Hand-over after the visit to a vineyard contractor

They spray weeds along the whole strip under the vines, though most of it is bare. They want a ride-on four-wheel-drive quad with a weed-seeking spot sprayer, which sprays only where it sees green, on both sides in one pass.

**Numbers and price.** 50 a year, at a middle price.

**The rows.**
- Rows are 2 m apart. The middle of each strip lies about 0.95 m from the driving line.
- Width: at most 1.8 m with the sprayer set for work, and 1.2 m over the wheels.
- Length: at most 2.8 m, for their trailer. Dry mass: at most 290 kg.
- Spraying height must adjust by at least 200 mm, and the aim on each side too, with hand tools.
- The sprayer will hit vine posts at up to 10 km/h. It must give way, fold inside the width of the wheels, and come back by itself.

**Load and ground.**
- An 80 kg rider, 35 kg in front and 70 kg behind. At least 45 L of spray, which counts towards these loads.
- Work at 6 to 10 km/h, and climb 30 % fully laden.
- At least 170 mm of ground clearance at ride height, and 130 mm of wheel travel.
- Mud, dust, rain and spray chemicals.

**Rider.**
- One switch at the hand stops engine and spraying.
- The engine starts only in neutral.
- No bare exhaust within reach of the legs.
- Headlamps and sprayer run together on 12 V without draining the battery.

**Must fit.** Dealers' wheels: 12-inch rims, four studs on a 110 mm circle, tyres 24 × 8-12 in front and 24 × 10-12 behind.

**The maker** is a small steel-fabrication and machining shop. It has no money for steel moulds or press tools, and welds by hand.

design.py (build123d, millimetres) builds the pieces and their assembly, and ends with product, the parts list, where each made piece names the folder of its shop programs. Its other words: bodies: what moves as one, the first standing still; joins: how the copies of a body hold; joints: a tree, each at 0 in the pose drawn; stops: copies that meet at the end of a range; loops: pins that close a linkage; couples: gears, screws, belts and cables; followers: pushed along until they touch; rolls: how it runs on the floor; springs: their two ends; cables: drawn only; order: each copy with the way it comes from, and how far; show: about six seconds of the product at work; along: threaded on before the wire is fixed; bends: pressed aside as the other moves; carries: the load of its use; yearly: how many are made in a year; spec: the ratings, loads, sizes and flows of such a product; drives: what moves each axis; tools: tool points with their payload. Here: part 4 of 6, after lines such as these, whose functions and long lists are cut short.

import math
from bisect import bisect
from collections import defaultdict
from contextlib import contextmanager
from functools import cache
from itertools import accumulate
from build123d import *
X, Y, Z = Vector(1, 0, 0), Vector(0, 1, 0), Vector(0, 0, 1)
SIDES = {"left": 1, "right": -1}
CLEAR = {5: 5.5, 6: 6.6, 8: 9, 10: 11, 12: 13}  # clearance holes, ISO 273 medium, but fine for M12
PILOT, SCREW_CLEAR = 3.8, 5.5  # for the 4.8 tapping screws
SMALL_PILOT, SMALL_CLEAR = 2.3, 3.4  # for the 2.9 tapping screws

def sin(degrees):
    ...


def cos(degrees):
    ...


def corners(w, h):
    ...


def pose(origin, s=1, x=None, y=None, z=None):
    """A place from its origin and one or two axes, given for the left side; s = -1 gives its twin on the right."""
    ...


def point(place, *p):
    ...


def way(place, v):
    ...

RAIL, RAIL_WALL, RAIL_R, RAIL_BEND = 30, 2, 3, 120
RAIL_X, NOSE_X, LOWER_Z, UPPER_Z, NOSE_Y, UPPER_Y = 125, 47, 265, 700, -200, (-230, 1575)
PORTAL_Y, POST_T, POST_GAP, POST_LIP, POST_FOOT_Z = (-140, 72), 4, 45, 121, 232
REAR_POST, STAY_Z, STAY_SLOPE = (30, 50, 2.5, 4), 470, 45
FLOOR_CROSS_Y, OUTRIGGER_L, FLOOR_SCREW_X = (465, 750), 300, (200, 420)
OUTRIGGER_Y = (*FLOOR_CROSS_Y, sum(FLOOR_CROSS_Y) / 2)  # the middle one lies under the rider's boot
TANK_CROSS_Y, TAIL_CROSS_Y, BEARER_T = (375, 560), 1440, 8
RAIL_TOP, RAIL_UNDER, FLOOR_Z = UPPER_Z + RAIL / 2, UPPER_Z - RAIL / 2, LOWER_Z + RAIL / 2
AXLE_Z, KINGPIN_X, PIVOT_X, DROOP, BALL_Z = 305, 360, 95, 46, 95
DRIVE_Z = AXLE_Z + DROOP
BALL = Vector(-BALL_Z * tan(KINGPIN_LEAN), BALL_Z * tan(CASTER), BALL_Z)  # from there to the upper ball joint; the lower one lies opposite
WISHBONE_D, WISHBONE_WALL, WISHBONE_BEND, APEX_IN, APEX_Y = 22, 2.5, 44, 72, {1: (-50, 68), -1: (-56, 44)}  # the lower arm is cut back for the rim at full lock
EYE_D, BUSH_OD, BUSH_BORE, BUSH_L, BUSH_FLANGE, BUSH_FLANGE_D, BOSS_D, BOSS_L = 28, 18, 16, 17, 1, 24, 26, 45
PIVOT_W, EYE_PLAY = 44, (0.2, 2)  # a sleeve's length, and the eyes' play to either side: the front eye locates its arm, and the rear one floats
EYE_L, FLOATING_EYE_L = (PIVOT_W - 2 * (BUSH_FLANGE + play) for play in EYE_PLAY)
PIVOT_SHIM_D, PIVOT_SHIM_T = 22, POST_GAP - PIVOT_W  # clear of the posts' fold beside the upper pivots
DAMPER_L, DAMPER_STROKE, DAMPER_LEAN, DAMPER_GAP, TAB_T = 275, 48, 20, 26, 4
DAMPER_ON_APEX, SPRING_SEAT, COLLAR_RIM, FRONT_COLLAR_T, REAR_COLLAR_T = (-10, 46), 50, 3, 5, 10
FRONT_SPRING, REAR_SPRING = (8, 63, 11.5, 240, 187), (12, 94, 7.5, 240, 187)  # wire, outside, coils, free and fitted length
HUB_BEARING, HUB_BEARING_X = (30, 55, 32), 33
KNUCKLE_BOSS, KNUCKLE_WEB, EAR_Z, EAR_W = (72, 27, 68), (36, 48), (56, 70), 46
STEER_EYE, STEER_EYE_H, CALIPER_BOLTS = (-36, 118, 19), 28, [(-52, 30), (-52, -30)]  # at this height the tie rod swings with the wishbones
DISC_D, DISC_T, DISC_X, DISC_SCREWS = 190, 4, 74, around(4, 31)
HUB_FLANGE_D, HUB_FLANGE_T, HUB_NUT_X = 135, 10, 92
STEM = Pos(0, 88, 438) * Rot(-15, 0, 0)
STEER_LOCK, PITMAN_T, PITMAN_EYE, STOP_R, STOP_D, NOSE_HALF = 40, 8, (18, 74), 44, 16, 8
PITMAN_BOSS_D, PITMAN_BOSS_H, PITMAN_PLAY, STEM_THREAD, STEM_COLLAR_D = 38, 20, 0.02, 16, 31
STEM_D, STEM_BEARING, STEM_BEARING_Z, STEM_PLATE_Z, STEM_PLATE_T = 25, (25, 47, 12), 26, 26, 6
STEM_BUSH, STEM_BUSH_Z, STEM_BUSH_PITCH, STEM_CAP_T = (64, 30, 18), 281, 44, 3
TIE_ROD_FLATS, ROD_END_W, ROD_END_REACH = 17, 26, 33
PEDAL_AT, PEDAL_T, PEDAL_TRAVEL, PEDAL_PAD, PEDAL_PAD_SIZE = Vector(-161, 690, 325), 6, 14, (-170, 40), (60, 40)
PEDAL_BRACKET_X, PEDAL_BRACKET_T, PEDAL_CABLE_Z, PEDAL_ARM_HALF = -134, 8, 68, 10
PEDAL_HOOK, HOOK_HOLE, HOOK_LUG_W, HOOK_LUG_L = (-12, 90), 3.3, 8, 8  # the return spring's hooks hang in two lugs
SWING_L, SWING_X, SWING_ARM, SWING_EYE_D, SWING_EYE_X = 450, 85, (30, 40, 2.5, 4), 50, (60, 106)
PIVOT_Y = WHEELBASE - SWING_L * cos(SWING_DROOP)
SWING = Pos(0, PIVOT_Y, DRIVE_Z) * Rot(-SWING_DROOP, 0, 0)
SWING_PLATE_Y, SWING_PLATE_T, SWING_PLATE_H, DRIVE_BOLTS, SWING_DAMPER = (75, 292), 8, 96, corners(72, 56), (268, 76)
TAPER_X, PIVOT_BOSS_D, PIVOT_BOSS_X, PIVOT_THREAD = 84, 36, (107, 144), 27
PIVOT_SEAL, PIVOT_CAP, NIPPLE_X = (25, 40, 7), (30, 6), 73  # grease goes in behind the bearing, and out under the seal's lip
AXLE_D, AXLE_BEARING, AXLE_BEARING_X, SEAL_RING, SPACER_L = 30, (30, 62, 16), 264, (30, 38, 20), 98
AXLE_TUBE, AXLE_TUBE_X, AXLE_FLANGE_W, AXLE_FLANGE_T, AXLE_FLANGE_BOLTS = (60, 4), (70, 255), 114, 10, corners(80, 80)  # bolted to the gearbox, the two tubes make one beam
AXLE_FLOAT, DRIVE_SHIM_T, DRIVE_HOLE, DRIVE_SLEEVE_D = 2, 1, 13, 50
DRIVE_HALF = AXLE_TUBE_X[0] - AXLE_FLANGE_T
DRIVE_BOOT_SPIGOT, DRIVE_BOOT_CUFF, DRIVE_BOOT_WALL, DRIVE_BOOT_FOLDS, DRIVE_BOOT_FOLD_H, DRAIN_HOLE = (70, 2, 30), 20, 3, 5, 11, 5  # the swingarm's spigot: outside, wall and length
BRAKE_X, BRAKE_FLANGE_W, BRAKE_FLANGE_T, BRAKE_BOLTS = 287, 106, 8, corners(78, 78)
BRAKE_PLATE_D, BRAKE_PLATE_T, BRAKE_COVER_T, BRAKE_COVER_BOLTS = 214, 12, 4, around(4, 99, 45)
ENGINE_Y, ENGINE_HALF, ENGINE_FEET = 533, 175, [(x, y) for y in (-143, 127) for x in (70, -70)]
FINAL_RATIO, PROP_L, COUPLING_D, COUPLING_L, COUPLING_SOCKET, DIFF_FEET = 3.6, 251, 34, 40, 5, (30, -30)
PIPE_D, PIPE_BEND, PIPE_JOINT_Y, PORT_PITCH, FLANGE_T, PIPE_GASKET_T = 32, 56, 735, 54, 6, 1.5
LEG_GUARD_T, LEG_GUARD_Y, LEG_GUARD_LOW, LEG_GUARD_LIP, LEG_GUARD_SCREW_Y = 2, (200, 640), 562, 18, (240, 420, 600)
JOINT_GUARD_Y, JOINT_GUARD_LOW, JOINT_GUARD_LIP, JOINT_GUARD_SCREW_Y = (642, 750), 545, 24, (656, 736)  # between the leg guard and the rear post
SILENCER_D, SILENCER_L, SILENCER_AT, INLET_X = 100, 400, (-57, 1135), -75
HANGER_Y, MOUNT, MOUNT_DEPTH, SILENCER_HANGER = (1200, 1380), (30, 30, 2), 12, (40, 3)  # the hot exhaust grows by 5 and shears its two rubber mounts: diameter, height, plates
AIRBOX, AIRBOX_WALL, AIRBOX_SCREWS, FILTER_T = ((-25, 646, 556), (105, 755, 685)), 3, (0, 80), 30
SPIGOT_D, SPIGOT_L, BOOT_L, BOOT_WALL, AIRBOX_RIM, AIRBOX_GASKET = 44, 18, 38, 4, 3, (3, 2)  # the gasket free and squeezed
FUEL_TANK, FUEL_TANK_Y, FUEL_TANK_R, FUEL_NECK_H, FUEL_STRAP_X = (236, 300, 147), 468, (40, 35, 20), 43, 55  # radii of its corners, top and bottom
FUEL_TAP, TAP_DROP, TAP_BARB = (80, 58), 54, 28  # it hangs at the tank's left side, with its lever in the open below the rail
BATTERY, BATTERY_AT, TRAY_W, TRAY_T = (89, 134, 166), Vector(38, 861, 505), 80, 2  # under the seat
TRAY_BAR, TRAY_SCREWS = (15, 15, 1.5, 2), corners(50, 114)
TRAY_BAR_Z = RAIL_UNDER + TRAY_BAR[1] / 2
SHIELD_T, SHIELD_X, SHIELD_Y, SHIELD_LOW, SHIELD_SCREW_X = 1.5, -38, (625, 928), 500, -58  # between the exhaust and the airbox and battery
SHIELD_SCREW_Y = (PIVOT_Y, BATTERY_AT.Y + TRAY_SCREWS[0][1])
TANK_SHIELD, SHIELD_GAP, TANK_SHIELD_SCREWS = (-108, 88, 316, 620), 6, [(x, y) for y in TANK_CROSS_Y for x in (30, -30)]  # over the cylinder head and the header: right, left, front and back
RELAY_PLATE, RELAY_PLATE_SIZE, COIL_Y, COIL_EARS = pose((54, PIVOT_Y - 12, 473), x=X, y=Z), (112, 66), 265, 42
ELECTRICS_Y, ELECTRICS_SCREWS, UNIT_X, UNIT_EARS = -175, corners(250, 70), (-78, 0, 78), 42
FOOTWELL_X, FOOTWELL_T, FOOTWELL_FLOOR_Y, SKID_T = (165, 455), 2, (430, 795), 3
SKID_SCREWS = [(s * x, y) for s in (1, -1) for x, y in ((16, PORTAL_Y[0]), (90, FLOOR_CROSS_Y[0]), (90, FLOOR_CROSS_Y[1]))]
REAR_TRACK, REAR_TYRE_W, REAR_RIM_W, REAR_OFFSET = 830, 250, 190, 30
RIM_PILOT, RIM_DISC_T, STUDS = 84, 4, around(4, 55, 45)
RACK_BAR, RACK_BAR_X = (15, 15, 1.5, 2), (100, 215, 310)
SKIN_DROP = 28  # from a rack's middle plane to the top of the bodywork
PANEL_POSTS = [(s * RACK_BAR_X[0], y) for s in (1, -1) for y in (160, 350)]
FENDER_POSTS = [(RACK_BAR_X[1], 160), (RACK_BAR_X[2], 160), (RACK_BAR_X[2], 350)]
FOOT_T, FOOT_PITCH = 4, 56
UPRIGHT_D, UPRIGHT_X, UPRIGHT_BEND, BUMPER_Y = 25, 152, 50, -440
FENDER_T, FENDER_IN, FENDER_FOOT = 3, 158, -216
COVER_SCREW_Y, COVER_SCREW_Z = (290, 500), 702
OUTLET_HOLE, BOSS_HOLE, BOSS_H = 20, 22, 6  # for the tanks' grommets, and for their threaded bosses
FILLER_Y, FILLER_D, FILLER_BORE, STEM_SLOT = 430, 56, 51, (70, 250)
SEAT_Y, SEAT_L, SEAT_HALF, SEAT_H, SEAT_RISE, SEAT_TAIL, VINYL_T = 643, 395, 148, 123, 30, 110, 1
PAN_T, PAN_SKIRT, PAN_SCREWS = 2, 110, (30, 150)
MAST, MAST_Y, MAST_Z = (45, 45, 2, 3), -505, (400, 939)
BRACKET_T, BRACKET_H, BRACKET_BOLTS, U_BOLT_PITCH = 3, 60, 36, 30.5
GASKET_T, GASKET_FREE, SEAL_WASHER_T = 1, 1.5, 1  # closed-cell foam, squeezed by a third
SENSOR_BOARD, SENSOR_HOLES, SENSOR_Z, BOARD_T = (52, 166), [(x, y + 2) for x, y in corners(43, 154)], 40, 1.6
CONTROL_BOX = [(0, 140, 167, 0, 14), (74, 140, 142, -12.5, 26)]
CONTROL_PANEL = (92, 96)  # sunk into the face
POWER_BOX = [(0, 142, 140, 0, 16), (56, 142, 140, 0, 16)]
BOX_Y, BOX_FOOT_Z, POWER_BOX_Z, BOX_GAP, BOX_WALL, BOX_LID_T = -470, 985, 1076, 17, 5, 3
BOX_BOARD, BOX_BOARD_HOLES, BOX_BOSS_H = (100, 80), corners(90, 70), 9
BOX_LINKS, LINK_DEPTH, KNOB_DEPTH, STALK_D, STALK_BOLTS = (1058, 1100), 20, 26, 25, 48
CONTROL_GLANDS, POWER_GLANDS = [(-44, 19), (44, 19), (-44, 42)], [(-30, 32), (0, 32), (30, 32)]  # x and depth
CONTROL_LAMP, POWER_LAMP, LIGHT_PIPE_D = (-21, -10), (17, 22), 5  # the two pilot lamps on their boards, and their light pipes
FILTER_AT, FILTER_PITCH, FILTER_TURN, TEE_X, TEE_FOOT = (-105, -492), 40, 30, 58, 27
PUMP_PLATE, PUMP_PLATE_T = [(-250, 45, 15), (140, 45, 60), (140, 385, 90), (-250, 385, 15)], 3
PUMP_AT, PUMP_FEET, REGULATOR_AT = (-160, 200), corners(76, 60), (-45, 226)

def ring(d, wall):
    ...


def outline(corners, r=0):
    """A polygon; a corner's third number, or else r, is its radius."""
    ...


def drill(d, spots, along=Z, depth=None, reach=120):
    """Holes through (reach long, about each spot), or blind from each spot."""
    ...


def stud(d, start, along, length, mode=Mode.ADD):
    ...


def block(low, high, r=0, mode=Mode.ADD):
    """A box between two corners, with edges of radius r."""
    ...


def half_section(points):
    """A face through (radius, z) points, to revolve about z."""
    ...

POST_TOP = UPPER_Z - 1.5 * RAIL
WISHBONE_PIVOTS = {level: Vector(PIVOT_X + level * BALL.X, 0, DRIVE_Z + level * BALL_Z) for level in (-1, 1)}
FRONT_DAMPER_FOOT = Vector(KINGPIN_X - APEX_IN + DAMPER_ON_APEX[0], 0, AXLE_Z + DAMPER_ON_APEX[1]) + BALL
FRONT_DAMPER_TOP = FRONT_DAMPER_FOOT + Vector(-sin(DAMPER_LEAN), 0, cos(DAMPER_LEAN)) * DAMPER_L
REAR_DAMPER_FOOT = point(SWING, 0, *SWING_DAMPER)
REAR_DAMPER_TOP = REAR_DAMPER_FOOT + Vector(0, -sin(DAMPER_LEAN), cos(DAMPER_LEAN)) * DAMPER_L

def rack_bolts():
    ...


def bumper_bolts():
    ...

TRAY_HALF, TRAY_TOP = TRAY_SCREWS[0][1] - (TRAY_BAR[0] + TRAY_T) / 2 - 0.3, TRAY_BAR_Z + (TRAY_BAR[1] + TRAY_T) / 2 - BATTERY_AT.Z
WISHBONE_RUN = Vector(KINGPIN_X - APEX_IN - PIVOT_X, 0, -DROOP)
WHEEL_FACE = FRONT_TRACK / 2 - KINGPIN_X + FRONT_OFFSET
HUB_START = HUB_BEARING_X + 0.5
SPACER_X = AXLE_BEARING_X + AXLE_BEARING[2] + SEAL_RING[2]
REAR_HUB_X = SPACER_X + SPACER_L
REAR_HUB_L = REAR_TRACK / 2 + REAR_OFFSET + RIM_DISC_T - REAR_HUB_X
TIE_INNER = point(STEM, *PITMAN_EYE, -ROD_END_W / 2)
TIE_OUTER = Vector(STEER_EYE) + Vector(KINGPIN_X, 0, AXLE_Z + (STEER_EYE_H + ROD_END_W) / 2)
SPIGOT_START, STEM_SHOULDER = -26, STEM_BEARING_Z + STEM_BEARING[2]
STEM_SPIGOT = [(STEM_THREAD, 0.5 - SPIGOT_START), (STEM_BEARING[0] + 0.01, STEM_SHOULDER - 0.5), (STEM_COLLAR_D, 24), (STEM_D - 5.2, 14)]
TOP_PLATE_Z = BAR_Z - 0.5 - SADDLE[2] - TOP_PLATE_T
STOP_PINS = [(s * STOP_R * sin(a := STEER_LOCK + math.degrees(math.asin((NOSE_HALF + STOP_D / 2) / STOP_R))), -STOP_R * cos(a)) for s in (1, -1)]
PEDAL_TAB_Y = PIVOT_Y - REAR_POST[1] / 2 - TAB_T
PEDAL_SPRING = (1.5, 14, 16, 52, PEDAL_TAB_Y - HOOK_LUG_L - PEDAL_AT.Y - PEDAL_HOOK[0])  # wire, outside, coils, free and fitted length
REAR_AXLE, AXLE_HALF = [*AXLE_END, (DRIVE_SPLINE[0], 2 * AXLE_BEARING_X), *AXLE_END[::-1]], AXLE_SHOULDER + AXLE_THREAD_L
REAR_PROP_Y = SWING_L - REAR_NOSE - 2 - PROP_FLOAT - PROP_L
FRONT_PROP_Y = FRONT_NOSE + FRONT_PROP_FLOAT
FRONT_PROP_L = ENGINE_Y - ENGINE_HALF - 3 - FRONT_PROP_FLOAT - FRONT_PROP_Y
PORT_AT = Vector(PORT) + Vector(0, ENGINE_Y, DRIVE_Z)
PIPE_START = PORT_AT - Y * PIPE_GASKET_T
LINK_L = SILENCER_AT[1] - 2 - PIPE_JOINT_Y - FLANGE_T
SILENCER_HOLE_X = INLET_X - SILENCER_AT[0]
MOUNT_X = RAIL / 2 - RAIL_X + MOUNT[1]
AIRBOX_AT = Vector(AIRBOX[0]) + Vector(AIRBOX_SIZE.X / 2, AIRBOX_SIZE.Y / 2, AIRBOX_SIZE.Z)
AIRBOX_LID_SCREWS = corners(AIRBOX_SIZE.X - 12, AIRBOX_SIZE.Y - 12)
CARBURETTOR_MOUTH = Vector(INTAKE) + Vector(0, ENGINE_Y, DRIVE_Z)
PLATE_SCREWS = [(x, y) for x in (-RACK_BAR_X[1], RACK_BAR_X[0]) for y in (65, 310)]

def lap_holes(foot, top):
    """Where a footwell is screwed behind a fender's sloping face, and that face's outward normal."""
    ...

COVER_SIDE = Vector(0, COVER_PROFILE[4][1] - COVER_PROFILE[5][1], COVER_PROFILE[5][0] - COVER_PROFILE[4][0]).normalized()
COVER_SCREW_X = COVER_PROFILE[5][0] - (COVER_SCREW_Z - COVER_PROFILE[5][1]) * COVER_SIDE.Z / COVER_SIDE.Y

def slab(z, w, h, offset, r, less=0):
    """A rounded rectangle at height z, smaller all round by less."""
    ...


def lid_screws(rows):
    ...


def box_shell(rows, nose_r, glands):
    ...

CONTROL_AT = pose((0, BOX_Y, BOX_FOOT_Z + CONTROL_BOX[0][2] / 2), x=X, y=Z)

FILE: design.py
POWER_AT = pose((-(CONTROL_BOX[0][1] + POWER_BOX[0][1]) / 2 - BOX_GAP, BOX_Y, POWER_BOX_Z), x=X, y=Z)


def make_control_box():
    (_, w, h, _, _), (depth, _, _, rise, _) = CONTROL_BOX
    with BuildPart() as p:
        add(box_shell(CONTROL_BOX, 7, CONTROL_GLANDS))
        extrude(slab(depth, *CONTROL_PANEL, rise - 6, 14), -1, mode=Mode.SUBTRACT)
        with BuildSketch(Plane.XY.offset(depth - 1)):
            with Locations((0, rise + 8)):
                SlotOverall(52, 22)  # the badge's pad
        extrude(amount=2)
        drill(CLEAR[6], [(s * STALK_BOLTS / 2, -h / 2, BOX_Y - MAST_Y) for s in (1, -1)], Y, reach=12)
        drill(CLEAR[6], [(-w / 2, z - CONTROL_AT.position.Z, LINK_DEPTH) for z in BOX_LINKS], X, reach=12)
        drill(12.2, [(w / 2, 0, KNOB_DEPTH)], X, reach=12)
    return p.part


def make_power_box():
    with BuildPart() as p:
        add(box_shell(POWER_BOX, 4, POWER_GLANDS))
        drill(CLEAR[6], [(POWER_BOX[0][1] / 2, z - POWER_BOX_Z, LINK_DEPTH) for z in BOX_LINKS], X, reach=12)
    return p.part


def lamp_in_box(rows, lamp):
    """The top of a pilot lamp; its board lies upside down, and faces the lid."""
    return Vector(-lamp[0], lamp[1] + rows[1][3], rows[1][0] - BOX_WALL - BOX_BOSS_H - BOARD_T - 1.5)


def light_pipe(rows, lamp):
    outside, end = -GASKET_T - BOX_LID_T, lamp_in_box(rows, lamp).Z - 0.5
    with BuildPart() as p:
        revolve(half_section([(0, outside - 1.5), (3.5, outside - 1.5, 1), (3.5, outside), (LIGHT_PIPE_D / 2, outside), (LIGHT_PIPE_D / 2, 0), (2, 1), (2, end), (0, end)]), Axis.Z)
    return p.part


def make_control_light_pipe():
    return light_pipe(CONTROL_BOX, CONTROL_LAMP)


def make_power_light_pipe():
    return light_pipe(POWER_BOX, POWER_LAMP)


def box_lid(rows, lamp, switch=False):
    with BuildPart() as p:
        extrude(slab(*rows[0]), BOX_LID_T)
        drill(SMALL_CLEAR, lid_screws(rows))
        drill(LIGHT_PIPE_D + 0.1, [tuple(lamp_in_box(rows, lamp))[:2]])
        if switch:
            drill(12.2, [(0, 30)])
    return p.part


def box_gasket(rows):
    with BuildPart() as p:
        with BuildSketch():
            add(slab(*rows[0]))
            add(outline(corners(rows[0][1] - 14, rows[0][2] - 14), 26), mode=Mode.SUBTRACT)
            with Locations(*lid_screws(rows)):
                Circle(SMALL_CLEAR / 2, mode=Mode.SUBTRACT)
        extrude(amount=GASKET_FREE / 2, both=True)
    return p.part


def make_control_lid():
    return box_lid(CONTROL_BOX, CONTROL_LAMP, switch=True)


def make_power_lid():
    return box_lid(POWER_BOX, POWER_LAMP)


def make_control_gasket():
    return box_gasket(CONTROL_BOX)


def make_power_gasket():
    return box_gasket(POWER_BOX)


def make_sealing_washer():
    with BuildPart() as p:
        extrude(ring(11, 2.45), SEAL_WASHER_T)
    return p.part


def make_box_spacer():
    with BuildPart() as p:
        extrude(ring(14, 3.7), BOX_GAP)
    return p.part


def make_sensitivity_knob():
    """A sealed potentiometer with its knob; z = 0 is the outside of the wall."""
    with BuildPart() as p:
        revolve(half_section([(0, -20), (6, -20), (6, 0), (9, 0), (9, 3), (3, 3), (3, 6), (7.5, 6), (7, 24, 2), (0, 24)]), Axis.Z)
    return p.part


# ---------------------------------------------------------------- Pump and filter
def make_pump_plate():
    with BuildPart() as p:
        extrude(outline(PUMP_PLATE), PUMP_PLATE_T)
        drill(SCREW_CLEAR, PLATE_SCREWS)
        drill(CLEAR[5], [Vector(PUMP_AT) + Vector(at) for at in PUMP_FEET])
        drill(PILOT, [Vector(REGULATOR_AT) + X * s * 24 for s in (1, -1)])
    return p.part


def make_spray_pump():
    """Motor at the rear, head in front with a port to each side."""
    with BuildPart() as p:
        extrude(outline(corners(92, 76), 8), 5)
        block((-20, -30, 4), (20, 30, 14))
        stud(60, (0, -45, 36), Y, 125)
        fillet(p.edges().filter_by(GeomType.CIRCLE).sort_by(Axis.Y)[-1], 10)
        block((-34, -92, 4), (34, -44, 68), 12)
        block((-16, -112, 24), (16, -88, 56), 4)  # pressure switch
        stud(14, (-58, -70, 36), X, 116)
        drill(SCREW_CLEAR, PUMP_FEET, reach=12)
    return p.part


BYPASS_WAY = Vector(-cos(50), sin(50))


def make_pressure_regulator():
    """What the nozzles don't take goes back to the tank by its bypass, so that the pump runs steadily."""
    with BuildPart() as p:
        with BuildSketch():
            SlotCenterToCenter(48, 16)
        extrude(amount=5)
        revolve(half_section([(0, 0), (16, 0), (16, 30), (9, 36), (9, 44), (15, 44), (15, 54, 3), (0, 54)]), Axis.Z)
        stud(13, (0, -34, 18), Y, 84)
        stud(13, Z * 18, BYPASS_WAY, 36)
        drill(SCREW_CLEAR, [(s * 24, 0) for s in (1, -1)], reach=12)
    return p.part


def make_pressure_gauge():
    """On the regulator's outlet; it faces the rider."""
    with BuildPart() as p:
        stud(40, (0, 22, 48), Y, 22)
        fillet(p.edges().filter_by(GeomType.CIRCLE), 2)
        stud(10, (0, 33, 24.5), Z, 6)
        drill(35, [(0, 44, 48)], -Y, 1)
    return p.part


def make_filter_tab():
    reach = BUMPER_Y - FILTER_AT[1] + 8
    with BuildPart() as p:
        extrude(outline([(-31, -12, 6), (31, -12, 6), (31, reach, 2), (-31, reach, 2)]), BRACKET_T)
        drill(CLEAR[6], [(s * FILTER_PITCH / 2, 0) for s in (1, -1)])
    return p.part


FILTER_WAY = Vector(cos(FILTER_TURN), -sin(FILTER_TURN))


def make_filter_head():
    with BuildPart() as p:
        revolve(half_section([(0, 0), (28, 0, 3), (30, -34), (33, -38), (33, -54), (0, -54)]), Axis.Z)
        for d, half in ((26, 42), (13, 62)):
            stud(d, -Z * 18 - FILTER_WAY * half, FILTER_WAY, 2 * half)
        drill(6, [(s * FILTER_PITCH / 2, 0) for s in (1, -1)], -Z, 14)
    return p.part


def make_filter_bowl():
    with BuildPart() as p:
        revolve(half_section([(0, -54), (36, -54), (36, -68), (31, -71), (31, -88), (28, -92), (24, -172), (21, -176), (20, -206, 6), (0, -206)]), Axis.Z)
        with BuildPart(mode=Mode.PRIVATE) as rib:
            extrude(half_section([(20, -88), (30, -88), (26, -168), (20, -172)]), 1.5, both=True)
        with PolarLocations(0, 8):
            add(rib.part)
    return p.part


def make_hose_tee():
    """Its foot is screwed to the top of the boom."""
    with BuildPart() as p:
        block((-8, -8, 0), (35, 8, 3))
        stud(14, (0, 0, 2), Z, 34)
        stud(13, (-18, 0, 16), X, 36)
        drill(SCREW_CLEAR, [(TEE_FOOT, 0)], reach=8)
    return p.part


# ---------------------------------------------------------------- The build, step by step
PLACES, BODIES, JOINS, ORDER = defaultdict(list), defaultdict(list, frame=[]), [], []
_body, _steps = ["frame"], [ORDER]
JOINTS, LOOPS, STOPS, SPRINGS, COUPLES, FOLLOWERS, BENDS = [], [], [], [], [], [], []


@contextmanager
def on(body):
    """What is fitted inside moves with this body."""
    _body.append(body)
    yield
    _body.pop()


def step(copies, comes, travel):
    if isinstance(comes, str):
        how = {"in_place": comes}
    elif isinstance(comes, list):
        how = {"path": [list(move) for move in comes]}
    else:
        how = {} if comes is None else {"from": list(comes.normalized()), "travel": travel}
    _steps[-1].append({"put": copies, **how})


@contextmanager
def aside(group, comes, travel=200):
    """What is fitted inside is built on the bench, and goes in as one."""
    _steps.append([])
    yield
    steps = _steps.pop()
    _steps[-1].append({"group": group, "steps": steps})
    step(["@" + group], comes, travel)


def copy(piece, place, body=None, **joins):
    PLACES[piece].append(place)
    name = f"{piece}-{len(PLACES[piece])}"
    BODIES[body or _body[-1]].append(name)
    for kind, others in joins.items():
        JOINS.extend([name, other, kind] for other in ([others] if isinstance(others, str) else others))
    return name


def fit(piece, place, comes=None, travel=60, **joins):
    """Puts one copy in: comes is the way it comes from, a list of moves, or how it is laid in place."""
    name = copy(piece, place, **joins)
    step([name], comes, travel)
    return name


def unit(copies, comes=None, travel=100):
    """Puts in the parts of one bought unit."""
    step(copies, comes, travel)
    return copies


def screw(piece, head, out, length, then=()):
    """A screw whose head bears at head; out points away from the work, and then is the rest of a cramped way out."""
    return fit(piece, pose(head, z=out), [out * (length + 3), *then] if then else out, length + 3)


def bolt(d, length, head, out, grip=None, then=(), nut_then=(), nut_kind="Lock nut"):
    """A flange bolt; with a grip, its lock nut too. One that goes into a tapped hole is set in thread locker."""
    name = screw(f"Bolt M{d}x{length}", head, out, length, then)
    if grip:
        fit(f"{nut_kind} M{d}", pose(head - out * grip, z=-out), [-out * (length - grip + 2), *nut_then] if nut_then else -out, length - grip + 2)
    return name


def joint(name, kind, parent, at, axis, body=None, **more):
    JOINTS.append({"name": name, "type": kind, "on": parent, "moves": body or name, "at": list(at), "axis": list(axis), **more})


def tapping(head, out, size="4.8x13"):
    return screw(f"Screw {size}", head, out, float(size.partition("x")[2]))


def sleeved(piece, middle, out, member):
    """Welds a crush tube through a box section; its ends are dressed flush."""
    fit(piece, pose(middle, z=out), out, 50, weld=member)


def across(piece, y, z, comes, **joins):
    """A tube that lies across the machine, about its middle."""
    return fit(piece, pose((0, y, z), z=X, y=Y), comes, 60, **joins)


def swung_to(pivot, foot, top, length):
    """The angle by which an arm must rise for its damper to have that length."""
    a, b = (foot - pivot).length, (top - pivot).length
    return (foot - pivot).get_angle(top - pivot) - math.degrees(math.acos((a * a + b * b - length ** 2) / (2 * a * b)))


def build_frame():
    """MIG-welded in a jig."""
    lower = [fit("Lower rail", pose((0, 0, LOWER_Z), x=X, y=Y))]
    crosses = [across("Floor cross", y, LOWER_Z, Z, weld=lower) for y in FLOOR_CROSS_Y] + [across("Short cross", y, LOWER_Z, Z, weld=lower) for y in PORTAL_Y]
    lower.append(fit("Lower rail", pose((0, 0, LOWER_Z), -1, x=X, y=Y), -X, 60, weld=crosses))
    nose = across("Nose cross", NOSE_Y - RAIL / 2, LOWER_Z, -Y, weld=lower)
    for x in bumper_bolts():
        sleeved("Frame crush tube", (x, NOSE_Y - RAIL / 2, LOWER_Z), -Y, nose)
    for _, y in ENGINE_FEET[::2]:
        fit("Engine bearer", Pos(0, ENGINE_Y + y, FLOOR_Z - BEARER_T), Z, weld=lower)
    fit("Drive bearer", Pos(0, 0, FLOOR_Z - DRIVE_SHIM_T - BEARER_T), Z, weld=lower)
    posts, rear_posts, upper = [], [], []
    for s, rail in zip((1, -1), lower):
        for y in OUTRIGGER_Y:
            fit("Outrigger", pose((RAIL_X + RAIL / 2, y, LOWER_Z), s, z=X, y=Y), X * s, weld=rail)
        posts += [fit("Wishbone post", pose((0, y, 0), s, x=X, z=Z), X * s, weld=rail) for y in PORTAL_Y]
        rear_posts.append(fit("Rear post", Pos(s * RAIL_X, PIVOT_Y, FLOOR_Z), Z, weld=rail))
        fit("Pivot boss", pose((PIVOT_BOSS_X[0], PIVOT_Y, DRIVE_Z), s, z=X), X * s, weld=rear_posts[-1])
    with aside("stem bearer", -Y, 320):
        plate = fit("Stem plate", STEM * Pos(0, 0, STEM_PLATE_Z), weld=posts[1::2])
        fit("Stem housing", STEM * Pos(0, 0, STEM_BEARING_Z - 4), way(STEM, Z), weld=plate)
        for at in STOP_PINS:
            fit("Stop pin", STEM * Pos(*at), -way(STEM, Z), weld=plate)
    portals = [across("Portal cross", y, POST_TOP + RAIL / 2, Z, weld=posts[k::2]) for k, y in enumerate(PORTAL_Y)]
    for s, post in zip((1, -1), rear_posts):
        upper.append(rail := fit("Upper rail", pose((RAIL_X, 0, UPPER_Z), s, z=Y, y=Z), Z, weld=[*portals, post]))
        for y, out in [(y, Z) for y in rack_bolts()] + [(y, X * s) for y in HANGER_Y]:
            sleeved("Frame crush tube", (s * RAIL_X, y, UPPER_Z), out, rail)
        fit("Rear stay", pose((RAIL_X, PIVOT_Y + REAR_POST[1] / 2, STAY_Z), s, z=(0, cos(STAY_SLOPE), sin(STAY_SLOPE)), x=(0, -sin(STAY_SLOPE), cos(STAY_SLOPE))), X * s, weld=[post, rail])
        for k in (1, -1):
            fit("Front damper tab", pose(FRONT_DAMPER_TOP + Y * k * (DAMPER_GAP + TAB_T) / 2, s, x=X, y=Z), X * s, weld=rail)
        for y in COVER_SCREW_Y:
            out = Vector(COVER_SIDE.Y, 0, COVER_SIDE.Z)
            fit("Cover boss", pose(Vector(COVER_SCREW_X, y, COVER_SCREW_Z) - out * FENDER_T, s, z=out, x=Z - out * out.Z), X * s, weld=rail)
    for y in (*TANK_CROSS_Y, TAIL_CROSS_Y, REAR_DAMPER_TOP.Y):
        cross = across("Upper cross", y, UPPER_Z, Z, weld=upper)
    for k in (1, -1):
        fit("Rear damper tab", pose(REAR_DAMPER_TOP + X * k * (DAMPER_GAP + TAB_T) / 2, x=Y, y=Z), -Z, weld=cross)
    across("Airbox cross", PIVOT_Y, UPPER_Z, Z, weld=upper)
    for _, y in TRAY_SCREWS[1:3]:
        across("Battery bar", BATTERY_AT.Y + y, TRAY_BAR_Z, Z, weld=upper)
    fit("Pedal bracket", pose((PEDAL_BRACKET_X, PEDAL_AT.Y, PEDAL_AT.Z), x=Y, y=Z), Z, weld=lower[1])
    cable_tab = fit("Pedal cable tab", pose((PEDAL_AT.X, PEDAL_TAB_Y + TAB_T, PEDAL_AT.Z + PEDAL_CABLE_Z), x=X, y=Z), -Y, 30, weld=rear_posts[1])
    fit("Pedal spring lug", pose((PEDAL_AT.X, PEDAL_TAB_Y - HOOK_LUG_L, PEDAL_AT.Z + PEDAL_HOOK[1]), x=Y, y=Z), -Y, 30, weld=cable_tab)
    fit("Relay plate", RELAY_PLATE, -Y, 30, weld=rear_posts[0])
    cross = fit("Stem cross", STEM * pose((0, STEM_BUSH[2] + RAIL / 2, STEM_BUSH_Z), z=X, y=Y), Z, weld=upper)
    for s in (1, -1):
        sleeved("Frame crush tube", point(STEM, s * STEM_BUSH_PITCH / 2, STEM_BUSH[2] + RAIL / 2, STEM_BUSH_Z), -way(STEM, Y), cross)


def build_engine():
    (x, y), seam = SILENCER_AT, Vector(INLET_X, PIPE_JOINT_Y, PORT_AT.Z)
    with aside("silencer", [X * 5, -Z * 60, Y * 900]):
        shell = fit("Silencer shell", pose((x, y + SILENCER_L / 2, PORT_AT.Z), z=Y))
        fit("Silencer baffle", pose((x, y + 70, PORT_AT.Z), z=Y), -Y, 90, weld=shell)
        front = fit("Silencer end", pose((x, y - 2, PORT_AT.Z), z=Y, x=X), -Y, weld=shell)
        back = fit("Silencer end", pose((x, y + SILENCER_L, PORT_AT.Z), z=Y, x=-X), Y, weld=shell)
        fit("Tail pipe", pose((x - SILENCER_HOLE_X, y + SILENCER_L + 27, PORT_AT.Z), z=Y), Y, weld=back)
        for at in HANGER_Y:
            fit("Silencer hanger", Pos(MOUNT_X, at, UPPER_Z), Z, weld=shell)
        link = fit("Link pipe", pose(seam + Y * (FLANGE_T + LINK_L / 2), z=Y), -Y, weld=front)
        fit("Exhaust flange", pose(seam, z=Y, x=Z), -Y, weld=link)
        for at in HANGER_Y:
            unit([copy(piece, pose((RAIL / 2 - RAIL_X, at, UPPER_Z), z=X)) for piece in ("Mount nut plate", "Mount rubber", "Mount stud plate")], -X, 30)
            fit("All-metal nut M8", pose((MOUNT_X + SILENCER_HANGER[1], at, UPPER_Z), z=X), X, 20)
    for at in HANGER_Y:
        bolt(8, 40, Vector(-RAIL_X - RAIL / 2, at, UPPER_Z), -X)
    with aside("header", -X, 320):
        pipe = fit("Exhaust pipe", Pos(0, 0, PORT_AT.Z))
        fit("Exhaust flange", pose(PIPE_START, z=-Y, x=X), Y, weld=pipe)
        fit("Exhaust flange", pose(seam - Y * PIPE_GASKET_T, z=-Y, x=Z), Y, weld=pipe)
    fit("Exhaust gasket", pose(seam, z=-Y, x=Z), -X)
    grip = 2 * FLANGE_T + PIPE_GASKET_T
    for s in (1, -1):
        bolt(6, 25, seam + Vector(0, FLANGE_T - grip, s * PORT_PITCH / 2), -Y, grip, nut_then=[Y * 70, -X * 200], nut_kind="All-metal nut")
    at = Pos(0, ENGINE_Y, DRIVE_Z)
    unit([copy(piece, at) for piece in ("Crankcase", "Cylinder", "Carburettor", "Starter motor", "Range lever", "Gear pedal", "Gear switch")] + [copy("Output shaft", at, "output shaft")], X, 620)
    for x, y in ENGINE_FEET:
        bolt(10, 25, Vector(x, ENGINE_Y + y, FLOOR_Z - BEARER_T), -Z)
    fit("Exhaust gasket", pose(PORT_AT, z=-Y, x=X), X, 100)
    for s in (1, -1):
        bolt(6, 20, PIPE_START + Vector(s * PORT_PITCH / 2, -FLANGE_T, 0), -Y, then=[-Z * 80, X * 400])
    fit("Header wrap", Pos(0, 0, PORT_AT.Z), "wound", tie=pipe)
    fit("Link wrap", pose(seam + Y * (FLANGE_T + LINK_L / 2), z=Y), "wound", tie=link)
    fit("Exhaust guard", Pos(0, 0, 0), -X)
    for y in LEG_GUARD_SCREW_Y:
        tapping(Vector(-RAIL_X - RAIL / 2 - LEG_GUARD_T, y, UPPER_Z), -X)
    fit("Exhaust joint guard", Pos(0, 0, 0), -Z)
    for y in JOINT_GUARD_SCREW_Y:
        screw("Screw 4.8x13", Vector(-RAIL_X, y, RAIL_UNDER - LEG_GUARD_T), -Z, 160, [-X * 400])  # up through the hole in the guard's lip
    middle = CARBURETTOR_MOUTH + Y * (AIRBOX[0][1] - SPIGOT_L - CARBURETTOR_MOUTH.Y) / 2
    boot = fit("Intake boot", pose(middle, z=Y), Y, 40, press="Carburettor-1")
    for s in (-1, 1):
        fit("Boot clip", pose(middle + Y * s * (BOOT_L / 2 - 7), z=-Y, x=X), Y, 40, clamp=boot)
    with aside("airbox", [Y * 150, -Z * 500]):
        airbox = fit("Airbox", Pos(AIRBOX_AT), press=boot)
        for at in AIRBOX_LID_SCREWS:
            fit("Airbox insert", Pos(AIRBOX_AT + Vector(at)), Z, 15, press=airbox)  # knurled, and set hot
    for x in AIRBOX_SCREWS:
        tapping(Vector(x, PIVOT_Y, AIRBOX_AT.Z - 4), -Z)
    fit("Air filter", Pos(AIRBOX_AT), Z, 160)
    fit("Airbox gasket", Pos(AIRBOX_AT + Z * AIRBOX_GASKET[1] / 2), Z)
    fit("Airbox lid", Pos(AIRBOX_AT + Z * AIRBOX_GASKET[1]), Z)
    for x, y in AIRBOX_LID_SCREWS:
        bolt(5, 12, AIRBOX_AT + Vector(x, y, AIRBOX_GASKET[1] + AIRBOX_WALL), Z)
    with on("output shaft"), aside("front propeller shaft", -Y, 620):
        tube = fit("Front prop tube", pose((0, FRONT_PROP_Y + FRONT_PROP_L / 2, DRIVE_Z), z=Y))
        for y, s in ((0, 1), (FRONT_PROP_L, -1)):
            fit("Prop coupling", pose((0, FRONT_PROP_Y + y, DRIVE_Z), z=Y * s, x=X), -Y * s, weld=tube)
    for y in DIFF_FEET:
        fit("Front drive shim", Pos(0, y, FLOOR_Z - DRIVE_SHIM_T), Z, 30)
    at = Pos(0, 0, DRIVE_Z)
    unit([copy("Front drive case", at), copy("Front drive pinion", at, "output shaft"), copy("Front drive output", at, "front drive")], -Y, 380)
    for y in DIFF_FEET:
        bolt(10, 25, Vector(0, y, FLOOR_Z - DRIVE_SHIM_T - BEARER_T), -Z)
    joint("output shaft", "hinge", "frame", (0, ENGINE_Y, DRIVE_Z), Y)
    joint("front drive", "hinge", "frame", (0, 0, DRIVE_Z), X)
    COUPLES.append({"follows": "front drive", "drive": "output shaft", "ratio": 1 / FINAL_RATIO, "between": ["Front drive output-1", "Front drive pinion-1"], "unit": True})


def damper(name, end, foot, top, pin, arm, comes):
    """A coil-over between the frame and an arm, with both its bolts."""
    at = pose(foot, z=top - foot, y=pin)
    rod, body = f"{name} damper rod", f"{name} damper"
    with aside(body, comes, 100):
        parts = unit([copy(f"{end} damper body", at, body), copy(f"{end} damper rod", at, rod)])
        with on(body):
            coil_copy = fit(f"{end} spring", at * Pos(0, 0, SPRING_SEAT), way(at, Z), 260)
        with on(rod):
            fit(f"{end} spring collar", at * Pos(0, 0, SPRING_SEAT + FRONT_SPRING[4]), [-way(at, Z) * 2.2, -way(at, X) * 110])
    grip = DAMPER_GAP + 2 * TAB_T
    bolt(10, 50, top - pin * grip / 2, -pin, grip, then=[Y * 80, Z * 200] if name == "rear" else ())
    with on(arm):
        bolt(10, 50, foot - pin * grip / 2, -pin, grip)
    joint(rod, "hinge", "frame", top, pin)
    joint(body, "slide", rod, foot, way(at, Z), range=[-DAMPER_STROKE, DAMPER_STROKE])
    LOOPS.append({"between": [body, arm], "at": list(foot), "axis": list(pin)})
    SPRINGS.append({"copy": coil_copy, "from": [body, list(point(at, 0, 0, SPRING_SEAT))], "to": [rod, list(point(at, 0, 0, SPRING_SEAT + FRONT_SPRING[4]))]})
    return parts


def travel(name, parts, pivot, foot, top):
    """An arm's range, which its damper's stroke sets."""
    ends = [round(swung_to(pivot, foot, top, DAMPER_L + k * DAMPER_STROKE), 2) for k in (1, -1)]
    STOPS.extend({"joint": name, "at": end, "between": parts} for end in ends)
    return ends


def hub_studs(face):
    """face: the wheel's seat, with z outward. The studs are set in thread locker."""
    for x, y in STUDS:
        screw("Wheel stud", point(face, x, y, -HUB_FLANGE_T), -way(face, Z), 30)

def build_rear():
    back, axle = way(SWING, Y), SWING * Pos(0, SWING_L, 0)
    centre, brake = SWING.position, axle * pose((-BRAKE_X, 0, 0), z=-X, y=Z)
    unit([copy("Engine yoke", pose(centre, x=X, y=-Y), "output shaft"), copy("Joint cross", SWING, "joint cross"), copy("Shaft yoke", SWING * Rot(0, 90, 0), "rear shaft")], Y, 120)
    cuff, mouth = DRIVE_BOOT_CUFF, SWING_PLATE_Y[0] - DRIVE_BOOT_SPIGOT[2]
    with aside("drive boot", Y, 160):  # its clips go on slack, and are tightened once the swingarm is in
        boot = fit("Drive boot", Pos(centre), press="Crankcase-1")
        fit("Drive boot clip", pose((0, ENGINE_Y + ENGINE_HALF + cuff / 2, DRIVE_Z), z=Y, x=-Z), -Y, 30, clamp=boot)
        with on("swingarm"):
            clip = fit("Drive boot clip", SWING * pose((0, mouth + cuff / 2, 0), z=Y, x=-Z), back, 30)
    with on("swingarm"), aside("swingarm", back, 300):
        tube = fit("Torque tube", SWING * pose((0, (sum(SWING_PLATE_Y) + SWING_PLATE_T) / 2, 0), z=Y, x=X))
        plates = [fit("Swing plate", SWING * pose((0, y, 0), z=Y, x=X), back * s, weld=tube) for y, s in zip(SWING_PLATE_Y, (-1, 1))]
        spigot = fit("Boot spigot", SWING * pose((0, (mouth + SWING_PLATE_Y[0]) / 2, 0), z=Y), -back, weld=plates[0])
        eyes, cups = [], []
        for s in (1, -1):
            fit("Swing tab", SWING * pose(((DAMPER_GAP + TAB_T) / 2 * s, *SWING_DAMPER), x=Y, y=Z), way(SWING, Z), weld=[tube, plates[1]])
            arm = fit("Swing arm", SWING * pose((SWING_X, 0, 0), s, z=Y, x=X), X * s, weld=plates)
            eyes.append(fit("Swing eye", SWING * pose((SWING_EYE_X[0], 0, 0), s, z=X, x=Z), -back, weld=arm))
            housing = fit("Axle tube", axle * pose((sum(AXLE_TUBE_X) / 2, 0, 0), s, z=X), back, weld=arm)
            fit("Axle flange", axle * pose((DRIVE_HALF, 0, 0), s, z=X, x=Y), -X * s, 30, weld=[housing, arm])  # bolted to a dummy gearbox while it is welded, and while the cups are bored
            cups.append(fit("Bearing cup", axle * pose((AXLE_TUBE_X[1], 0, 0), s, z=X), X * s, weld=housing))
        fit("Brake flange", brake, -X, 30, weld=cups[1])
        for s, eye in zip((1, -1), eyes):
            at = SWING * pose((TAPER_X, 0, 0), s, z=X)
            unit([copy("Taper outer ring", at, press=eye), copy("Taper inner ring", at, "frame")], X * s, 30)
            fit("Pivot seal", SWING * pose((SWING_EYE_X[1] - PIVOT_SEAL[2], 0, 0), s, z=X), X * s, 20, press=eye)
            fit("Pivot cap", SWING * pose((SWING_EYE_X[0] + 0.5, 0, 0), s, z=X), -X * s, 20, press=eye)
            fit("Grease nipple", SWING * Pos(s * NIPPLE_X, 0, SWING_EYE_D / 2), way(SWING, Z), 12)
    for k, s in enumerate((1, -1), 1):
        fit("Pivot pin", SWING * pose((TAPER_X, 0, 0), s, z=X), X * s, 90, press=f"Taper inner ring-{k}")  # its thread draws it into the ring, and sets the bearing's play
        fit(f"Jam nut M{PIVOT_THREAD}", SWING * pose((PIVOT_BOSS_X[1], 0, 0), s, z=X), X * s, 30)
    with on("rear shaft"), aside("rear propeller shaft", back, 500):
        tube = fit("Prop tube", SWING * pose((0, REAR_PROP_Y + PROP_L / 2, 0), z=Y))
        for y, s in ((0, 1), (PROP_L, -1)):
            fit("Prop coupling", SWING * pose((0, REAR_PROP_Y + y, 0), z=Y * s, x=X), -back * s, weld=tube)
    with on("swingarm"):
        fit("Drive shim", SWING * pose((0, SWING_PLATE_Y[1] + SWING_PLATE_T, 0), z=Y, x=X), back, 30)
        unit([copy("Rear drive case", axle), copy("Rear drive pinion", axle * Rot(0, 0, 180), "rear shaft"), copy("Rear drive output", axle, "rear axle")], back, 260)
        fit("Flange shim", axle * pose((-DRIVE_HALF, 0, 0), z=X, x=Y), back, 120)
    with on("rear axle"):
        fit("Rear axle", axle * pose((-AXLE_HALF, 0, 0), z=X, x=Y), X, 790)
        for s, cup in zip((1, -1), cups):
            along = lambda x: axle * pose((x, 0, 0), s, z=X, x=Y)
            with on("swingarm"):
                if s > 0:  # the left bearing locates the axle; the right one has room to either side
                    fit("Axle shim ring", along(AXLE_BEARING_X - AXLE_FLOAT), X, 230)
                unit([copy("Axle bearing outer", along(AXLE_BEARING_X), press=cup), copy("Axle bearing inner", along(AXLE_BEARING_X), "rear axle")], X * s, 230)
                if s > 0:
                    fit("Axle circlip", along(AXLE_BEARING_X + AXLE_BEARING[2]), X, 210, snap=cup)
                fit("Axle seal", along(AXLE_BEARING_X + AXLE_BEARING[2] + 3.5), X * s, 210, press=cup)
            fit("Seal ring", along(AXLE_BEARING_X + AXLE_BEARING[2]), X * s, 210)
            if s > 0:
                fit("Axle spacer", along(SPACER_X + SPACER_L / 2), X, 190)
            else:
                with on("swingarm"):  # once the hub is off, cover and drum slide off and bare the shoes
                    unit([copy("Brake plate", brake), copy("Brake drum", brake, "rear axle"), copy("Brake cover", brake)], -X, 220)
                    for at in BRAKE_BOLTS:
                        bolt(10, 20, point(brake, *at, -BRAKE_FLANGE_T), X, then=[X * 60, Z * math.copysign(200, at[1])])
                    for at in BRAKE_COVER_BOLTS:
                        bolt(6, 16, point(brake, *at, BRAKE_PLATE_T + BRAKE_COVER_T), -X)
            with aside(f"rear hub {s}", X * s, 90):
                fit("Rear hub", along(REAR_HUB_X))
                hub_studs(along(REAR_TRACK / 2 + REAR_OFFSET))
            fit("Washer M20", along(REAR_HUB_X + REAR_HUB_L), X * s, 40)
            fit("Lock nut M20", along(REAR_HUB_X + REAR_HUB_L + 3), X * s, 40)
    with on("swingarm"):  # the gearbox's bolts are tightened last, in holes with room to spare, so that it sits where the axle holds it
        for s in (1, -1):
            for at in AXLE_FLANGE_BOLTS:
                bolt(10, 30, point(axle, s * AXLE_TUBE_X[0], *at), X * s, then=[X * s * 80, Z * math.copysign(200, at[1])])
        for x, z in DRIVE_BOLTS:
            bolt(10, 25, point(SWING, x, SWING_PLATE_Y[1], z), -back)
    BENDS.extend([boot, other] for other in (spigot, clip))
    parts = damper("rear", "Rear", REAR_DAMPER_FOOT, REAR_DAMPER_TOP, X, "swingarm", [Y * 60, Vector(30, 50, 0)])
    joint("swingarm", "hinge", "frame", centre, X, range=travel("swingarm", parts, centre, REAR_DAMPER_FOOT, REAR_DAMPER_TOP))
    joint("joint cross", "hinge", "output shaft", centre, X)
    joint("rear shaft", "hinge", "swingarm", point(SWING, 0, SWING_L - 100, 0), back)
    joint("rear axle", "hinge", "swingarm", axle.position, X)
    LOOPS.append({"between": ["joint cross", "rear shaft"], "at": list(point(SWING, 0, 0, 24)), "axis": list(way(SWING, Z))})
    COUPLES.append({"follows": "rear axle", "drive": "rear shaft", "ratio": 1 / FINAL_RATIO, "between": ["Rear drive output-1", "Rear drive pinion-1"], "unit": True})


def wishbone(side, s, level):
    """The upper (level 1) or lower (-1) arm, with its bushes and its ball joint."""
    name, ball = f"{side} {'upper' if level > 0 else 'lower'} arm", Vector(KINGPIN_X, 0, AXLE_Z) + BALL * level
    apex, (x, _, z) = ball - X * APEX_IN, WISHBONE_PIVOTS[level]
    pivots = list(zip(("Pivot eye", "Floating eye"), (EYE_L, FLOATING_EYE_L), (y + PIVOT_SHIM_T / 2 for y in PORTAL_Y)))
    with on(name), aside(name, Z * level, 45):
        tube = fit("Wishbone" if level > 0 else "Lower wishbone", pose((x, 0, z), s, x=WISHBONE_RUN, y=Y))
        eyes = [fit(piece, pose((x, y - length / 2, z), s, z=Y), -X * s, weld=tube) for piece, length, y in pivots]
        boss = fit("Ball joint boss", pose(apex, s, z=X, y=Y), X * s, weld=tube)
        for k in (1, -1) * (level > 0):
            fit("Wishbone tab", pose(apex + Y * k * (DAMPER_GAP + TAB_T) / 2, s, x=X, y=Z), Vector(s * cos(40), 0, sin(40)), weld=[tube, boss])
        for (_, length, y), eye in zip(pivots, eyes):
            for k in (1, -1):
                fit("Pivot bush", pose((x, y + k * length / 2, z), s, z=Y * k), Y * k, 20, press=eye)
            with on("frame"):
                fit("Pivot sleeve", pose((x, y - PIVOT_W / 2, z), s, z=Y), -Y, 50)
        with aside(f"{name} ball joint", X * s, 30):
            at = pose(ball, s, x=X, z=Z * level)
            unit([copy("Ball joint housing", at), copy("Ball joint stud", at, f"{side} knuckle")])
            fit("Jam nut M16", pose(apex + X * BOSS_L, s, z=X), -X * s, 35)
    with on(f"{side} knuckle"):
        fit("Lock nut M12", pose((ball.X, ball.Y, AXLE_Z + level * EAR_Z[0]), s, z=-Z * level, x=Y), -Z * level, 18)
    return name


def build_front_corner(side, s):
    knuckle, wheel, shaft = f"{side} knuckle", f"{side} wheel", f"{side} half-shaft"
    centre, inner = Vector(s * KINGPIN_X, 0, AXLE_Z), Vector(s * PIVOT_X, 0, DRIVE_Z)
    at, along = pose((KINGPIN_X, 0, AXLE_Z), s, x=X, y=Y), lambda x: pose((KINGPIN_X + x, 0, AXLE_Z), s, z=X, x=Y)
    run = (centre - inner).normalized()
    with on(knuckle), aside(f"{side} corner", X * s, 160):
        body = fit(f"{side.title()} knuckle", Pos(centre))
        unit([copy("Hub bearing outer", along(HUB_BEARING_X), press=body), inner_ring := copy("Hub bearing inner", along(HUB_BEARING_X), wheel)], -X * s, 120)
        fit("Hub circlip", along(HUB_BEARING_X - 2), -X * s, 90, snap=body)
        with on(wheel), aside(f"{side} hub", X * s, 60):
            fit("Front hub", along(HUB_START), press=inner_ring)
            hub_studs(along(WHEEL_FACE))
            fit("Brake disc", along(DISC_X), -X * s, 50)
            for x, y in DISC_SCREWS:
                screw("Disc screw", point(along(DISC_X), x, y, 0), -X * s, 16)
        lower, upper = wishbone(side, s, -1), wishbone(side, s, 1)
        on_shaft = lambda origin, k=1: pose(origin, z=run * k, x=Y)
        unit([copy("Half-shaft", on_shaft(inner), shaft), copy("Joint boot", on_shaft(inner), shaft), copy("Joint boot", on_shaft(centre, -1), shaft),
              copy("Inner joint", pose(inner, z=-X * s, x=Y), "front drive"), copy("Outer joint", along(0), wheel)], -X * s, 420)
        with on(wheel):
            fit("Washer M16", along(HUB_NUT_X), X * s, 40)
            fit("Lock nut M16", along(HUB_NUT_X + 3), X * s, 40)
        fit("Caliper", at, -Y, 70)
        for y, z in CALIPER_BOLTS:
            bolt(8, 30, point(at, KNUCKLE_WEB[0], y, z), -X * s)
    with on(knuckle):
        bolt(10, 70, Vector(s * TIE_OUTER.X, TIE_OUTER.Y, TIE_OUTER.Z + ROD_END_W / 2), Z, ROD_END_W + STEER_EYE_H)
    grip = POST_GAP + 2 * POST_T
    foot, top, ball, low, high = (Vector(s * p.X, p.Y, p.Z) for p in (FRONT_DAMPER_FOOT, FRONT_DAMPER_TOP, BALL, *WISHBONE_PIVOTS.values()))
    for pivot, outs in ((low, (1, 1)), (high, (-1, 1))):
        for y, out in zip(PORTAL_Y, outs):
            fit("Pivot shim", pose(pivot + Y * (y - POST_GAP / 2), z=Y), Z, 30)
            bolt(10, 70, pivot + Y * (y + out * grip / 2), Y * out, grip)
    parts = damper(side, "Front", foot, top, Y, upper, Vector(s * cos(DAMPER_LEAN), 0, sin(DAMPER_LEAN)))
    joint(upper, "hinge", "frame", high + Y * PORTAL_Y[1], -Y * s, range=travel(upper, parts, high + Y * BALL.Y, foot, top), holds_by="load")  # the wheel's load works it against its spring
    joint(lower, "hinge", "frame", low + Y * PORTAL_Y[1], -Y * s)
    joint(knuckle, "ball", upper, centre + ball, Z)
    joint(wheel, "hinge", knuckle, along(HUB_BEARING_X + HUB_BEARING[2] / 2).position, X)
    joint(shaft, "ball", "front drive", inner, run)
    LOOPS.append({"between": [lower, knuckle], "type": "ball", "at": list(centre - ball), "axis": list(Z)})
    LOOPS.append({"between": [shaft, wheel], "type": "ball", "at": list(centre), "axis": list(run)})


def build_steering():
    up, back = way(STEM, Z), way(STEM, Y)
    at = lambda z: STEM * Pos(0, 0, z)
    unit([copy("Stem bearing outer", at(STEM_BEARING_Z), press="Stem housing-1"), inner_ring := copy("Stem bearing inner", at(STEM_BEARING_Z), "steering")], up, 40)
    fit("Stem circlip", at(STEM_SHOULDER), up, 30, snap="Stem housing-1")
    with on("steering"):
        with aside("stem", up, 360):
            tube = fit("Stem tube", at((TOP_PLATE_Z + STEM_SHOULDER + STEM_SPIGOT[2][1]) / 2))
            fit("Stem spigot", at(SPIGOT_START), -up, weld=tube, press=inner_ring)
            fit("Stem top plate", at(TOP_PLATE_Z), up, weld=tube)
        fit("Stem spacer", at((PITMAN_BOSS_H + STEM_BEARING_Z) / 2), -up, 54)
        fit("Pitman arm", STEM, -up, 48)
        fit(f"Washer M{STEM_THREAD}", at(-3), -up, 28)
        fit(f"Lock nut M{STEM_THREAD}", at(-3) * Rot(180, 0, 0), -up, 25)
    fit("Stem bush", STEM * pose((0, STEM_BUSH[2], STEM_BUSH_Z), z=-Y, x=X), up, 60)
    fit("Stem bush", STEM * pose((0, -STEM_BUSH[2], STEM_BUSH_Z), z=Y, x=X), -back, 30)
    for s in (1, -1):
        fit("Stem bush sleeve", STEM * pose((s * STEM_BUSH_PITCH / 2, 0, STEM_BUSH_Z), z=Y), -back, 40)
    fit("Stem bush cap", STEM * pose((0, -STEM_BUSH[2], STEM_BUSH_Z), z=-Y, x=X), -back, 30)
    for s in (1, -1):
        bolt(8, 80, point(STEM, s * STEM_BUSH_PITCH / 2, -STEM_BUSH[2] - STEM_CAP_T, STEM_BUSH_Z), -back, STEM_CAP_T + 2 * STEM_BUSH[2] + RAIL)
    joint("steering", "hinge", "frame", point(STEM, 0, 0, STEM_BEARING_Z + 7), up, range=[-STEER_LOCK, STEER_LOCK], holds_by="hand")
    STOPS.extend({"joint": "steering", "at": s * STEER_LOCK, "between": ["Pitman arm-1", f"Stop pin-{k}"]} for k, s in ((1, 1), (2, -1)))


def build_tie_rods():
    """They hang on the pitman arm until the knuckles come."""
    up = way(STEM, Z)
    for side, s in SIDES.items():
        rod = f"{side} tie rod"
        inner, outer = (Vector(s * p.X, p.Y, p.Z) for p in (TIE_INNER, TIE_OUTER))
        run = (outer - inner).normalized()
        ends = (("Left-hand rod end", "Left-hand jam nut", inner, run, up, "steering"), ("Rod end", "Jam nut M12", outer, -run, Z, f"{side} knuckle"))
        with on(rod), aside(rod, [X * s * 40, Y * 60, X * s * 350]):
            fit("Tie rod", pose(inner + run * ROD_END_REACH, z=run))
            for end, jam_nut, centre, toward, pin, body in ends:
                with aside(f"{rod} end at {body}", -toward, 30):
                    unit([copy(f"{end} eye", pose(centre, x=toward, z=pin - toward * pin.dot(toward))), copy(f"{end} ball", pose(centre, z=pin), body)])
                    fit(jam_nut, pose(centre + toward * ROD_END_REACH, z=-toward), toward, 35)
        with on("steering"):
            bolt(10, 50, inner + up * (ROD_END_W / 2 + PITMAN_T), up, ROD_END_W + PITMAN_T)
        joint(rod, "ball", "steering", inner, run)
        LOOPS.append({"between": [rod, f"{side} knuckle"], "type": "ball", "at": list(outer), "axis": list(Z)})


def build_brake_pedal():
    along = lambda run: pose((PEDAL_BRACKET_X - run, PEDAL_AT.Y, PEDAL_AT.Z), z=-X)
    with on("brake pedal"), aside("brake pedal", -X, 80):
        pedal = fit("Brake pedal", pose(PEDAL_AT, x=Y, y=Z))
        eye = fit("Pivot eye", along((PIVOT_W - EYE_L) / 2), X, weld=pedal)
        fit("Pedal pad", pose(PEDAL_AT + Vector((PEDAL_T - PEDAL_PAD_SIZE[0]) / 2, *PEDAL_PAD), x=-X, z=Z), Z, weld=pedal)
        for k in (1, -1):
            fit("Pivot bush", pose(along((PIVOT_W + k * EYE_L) / 2).position, z=-X * k), -X * k, 20, press=eye)
        with on("frame"):
            fit("Pivot sleeve", along(0), -X, 50)
    bolt(10, 65, along(PIVOT_W).position, -X, PIVOT_W + PEDAL_BRACKET_T)
    hook = PEDAL_AT + Vector(0, *PEDAL_HOOK)
    spring = fit("Pedal spring", pose(hook, z=Y, x=X), "threaded")  # its hooks go through the holes of the lugs
    joint("brake pedal", "hinge", "frame", along(PIVOT_W / 2).position, X, range=[0, PEDAL_TRAVEL])
    STOPS.extend({"joint": "brake pedal", "at": end, "between": [pedal, f"Outrigger-{k}"]} for end, k in ((0, 5), (PEDAL_TRAVEL, 6)))
    SPRINGS.append({"copy": spring, "from": ["brake pedal", list(hook)], "to": ["frame", list(hook + Y * PEDAL_SPRING[4])]})


def build_heat_shields():
    fit("Exhaust shield", Pos(0, 0, 0), -Z, 30)
    for y in SHIELD_SCREW_Y:
        tapping(Vector(SHIELD_SCREW_X, y, RAIL_UNDER - SHIELD_T), -Z)
    for at in TANK_SHIELD_SCREWS:
        fit("Shield spacer", Pos(*at, RAIL_UNDER - SHIELD_GAP), -Z, 20)
    fit("Tank shield", Pos(0, 0, RAIL_UNDER - SHIELD_GAP - SHIELD_T), -Z, 30)
    for at in TANK_SHIELD_SCREWS:
        tapping(Vector(*at, RAIL_UNDER - SHIELD_GAP - SHIELD_T), -Z, "4.8x16")


def build_starter_relay():
    fit("Starter relay", at := RELAY_PLATE * Pos(0, 0, 3) * Rot(0, 0, 90), -Y)
    for s in (1, -1):
        bolt(5, 16, point(at, 0, s * UNIT_EARS, 4), -Y, 4 + 3)


def build_services():
    at = Pos(BATTERY_AT)
    with aside("battery tray", Z, 230):
        shelf = fit("Battery shelf", at * Pos(0, 0, -TRAY_T), Z, 210, weld=fit("Battery tray", at))
    for x, y in TRAY_SCREWS:
        tapping(point(at, x, y, TRAY_TOP + TRAY_T / 2), Z)
    battery = fit("Battery", at * Rot(0, 0, -90), Z, 230, rests=shelf)
    fit("Battery strap", at, "tied", tie=[battery, shelf])  # it hooks shut
    fit("Electrics plate", Pos(0, ELECTRICS_Y, RAIL_TOP), Z)
    for x, y in ELECTRICS_SCREWS:
        tapping(Vector(x, ELECTRICS_Y + y, RAIL_TOP + 3), Z)
    for pieces, x in zip((["Voltage regulator"], ["Fuse box", "Flasher relay"], ["Ignition unit"]), UNIT_X):
        unit([copy(piece, Pos(x, ELECTRICS_Y, RAIL_TOP + 3)) for piece in pieces], Z, 60)
        for s in (1, -1):
            tapping(Vector(x, ELECTRICS_Y + s * UNIT_EARS, RAIL_TOP + 7), Z)
    fit("Ignition coil", at := Pos(RAIL_X, COIL_Y, RAIL_UNDER) * Rot(0, 180, 0), X)
    for s in (1, -1):
        tapping(point(at, 0, s * COIL_EARS, 4), -Z)
    fit("Skid plate", Pos(0, 0, LOWER_Z - RAIL / 2), -Z, 120)
    for x, y in SKID_SCREWS:
        tapping(Vector(x, y, LOWER_Z - RAIL / 2 - SKID_T), -Z)
    at = Pos(0, FUEL_TANK_Y, RAIL_TOP)
    with aside("fuel tank", Z, 120):
        tank = fit("Fuel tank", at)
        fit("Filler neck", at * Pos(0, FILLER_Y - FUEL_TANK_Y, FUEL_TANK[2]), Z, 30, weld=tank)
        fit("Tank boss", at * pose(FUEL_TAP, z=-Z), -Z, 30, weld=tank)
        fit("Fuel tap", at * Pos(*FUEL_TAP, -BOSS_H), -Z, 35)
    for s in (1, -1):
        fit("Fuel strap", at * Pos(s * FUEL_STRAP_X, 0, 0), "tied", tie=[tank, "Upper cross-1", "Upper cross-2"])  # a cam buckle draws it tight
    fit("Tank cover", Rot(0, 0, 90), [Z * 30, Y * 70, Z * 24, Y * 50, Z * 12, Y * 115, Z * 250])
    for s in (1, -1):
        for y in COVER_SCREW_Y:
            bolt(6, 12, Vector(s * COVER_SCREW_X, y, COVER_SCREW_Z), Vector(s * COVER_SIDE.Y, 0, COVER_SIDE.Z))
    fit("Fuel cap", Pos(0, FILLER_Y, RAIL_TOP + FUEL_TANK[2] + FUEL_NECK_H), Z, 30)
    at = Pos(0, SEAT_Y, RAIL_TOP) * Rot(0, 0, 90)
    with aside("seat", Z, 160):
        pan = fit("Seat pan", at)
        foam = fit("Seat foam", at * Pos(0, 0, PAN_T), Z, glue=pan)
        fit("Seat cover", at * Pos(0, 0, PAN_T), Z, 180, glue=foam)
    for s in (1, -1):
        for y in PAN_SCREWS:
            tapping(Vector(s * (RAIL_X + RAIL / 2 + PAN_T), SEAT_Y + y, UPPER_Z), X * s)
        fit("Footwell", Pos(s * sum(FOOTWELL_X) / 2, 0, 0), X * s, 320)
        for x in FLOOR_SCREW_X:
            for y in OUTRIGGER_Y:
                tapping(Vector(s * x, y, FLOOR_Z + FOOTWELL_T), Z)


def rack_frame(rack, end):
    """Two half hoops, six bars and the posts that the bodywork hangs on."""
    hoops = []
    for side, s in SIDES.items():
        with aside(f"{end} rack, {side} half", X * s, 40):
            hoops.append(fit(f"{end} rack hoop", rack * pose((0, 0, 0), s, x=X, y=Y), weld=hoops[:]))
            bars = {x: fit(f"{end} rack bar", rack * pose((x, 0, 0), s, z=Y, x=X), -X * s, x + 20, weld=hoops[-1]) for x in RACK_BAR_X[::-1]}
            for x, y in PANEL_POSTS[:2] + FENDER_POSTS:
                fit("Rack post", rack * Pos(s * x, y, -SKIN_DROP), -way(rack, Z), 30, weld=bars[x])
    return hoops


def rack_leg_on(piece, x, y, hoop):
    leg = fit(piece, Pos(x, y, RAIL_TOP + FOOT_T), -Z, 30, weld=hoop)
    fit("Rack foot", pose((x, y, RAIL_TOP), x=Y, z=Z), -Z, 30, weld=leg)
    return [Vector(x, y + k * FOOT_PITCH / 2, RAIL_TOP + FOOT_T) for k in (1, -1)]


def hang(rack, posts, under):
    for x, y in posts:
        bolt(6, 16 if under < 6 else 20, point(rack, x, y, -SKIN_DROP - under), -way(rack, Z))


def lap_screws(rack, face):
    spots, out = lap_holes(*face)
    for s in (1, -1):
        for at in spots:
            tapping(point(rack, s * at.X, at.Y, at.Z), way(rack, out))
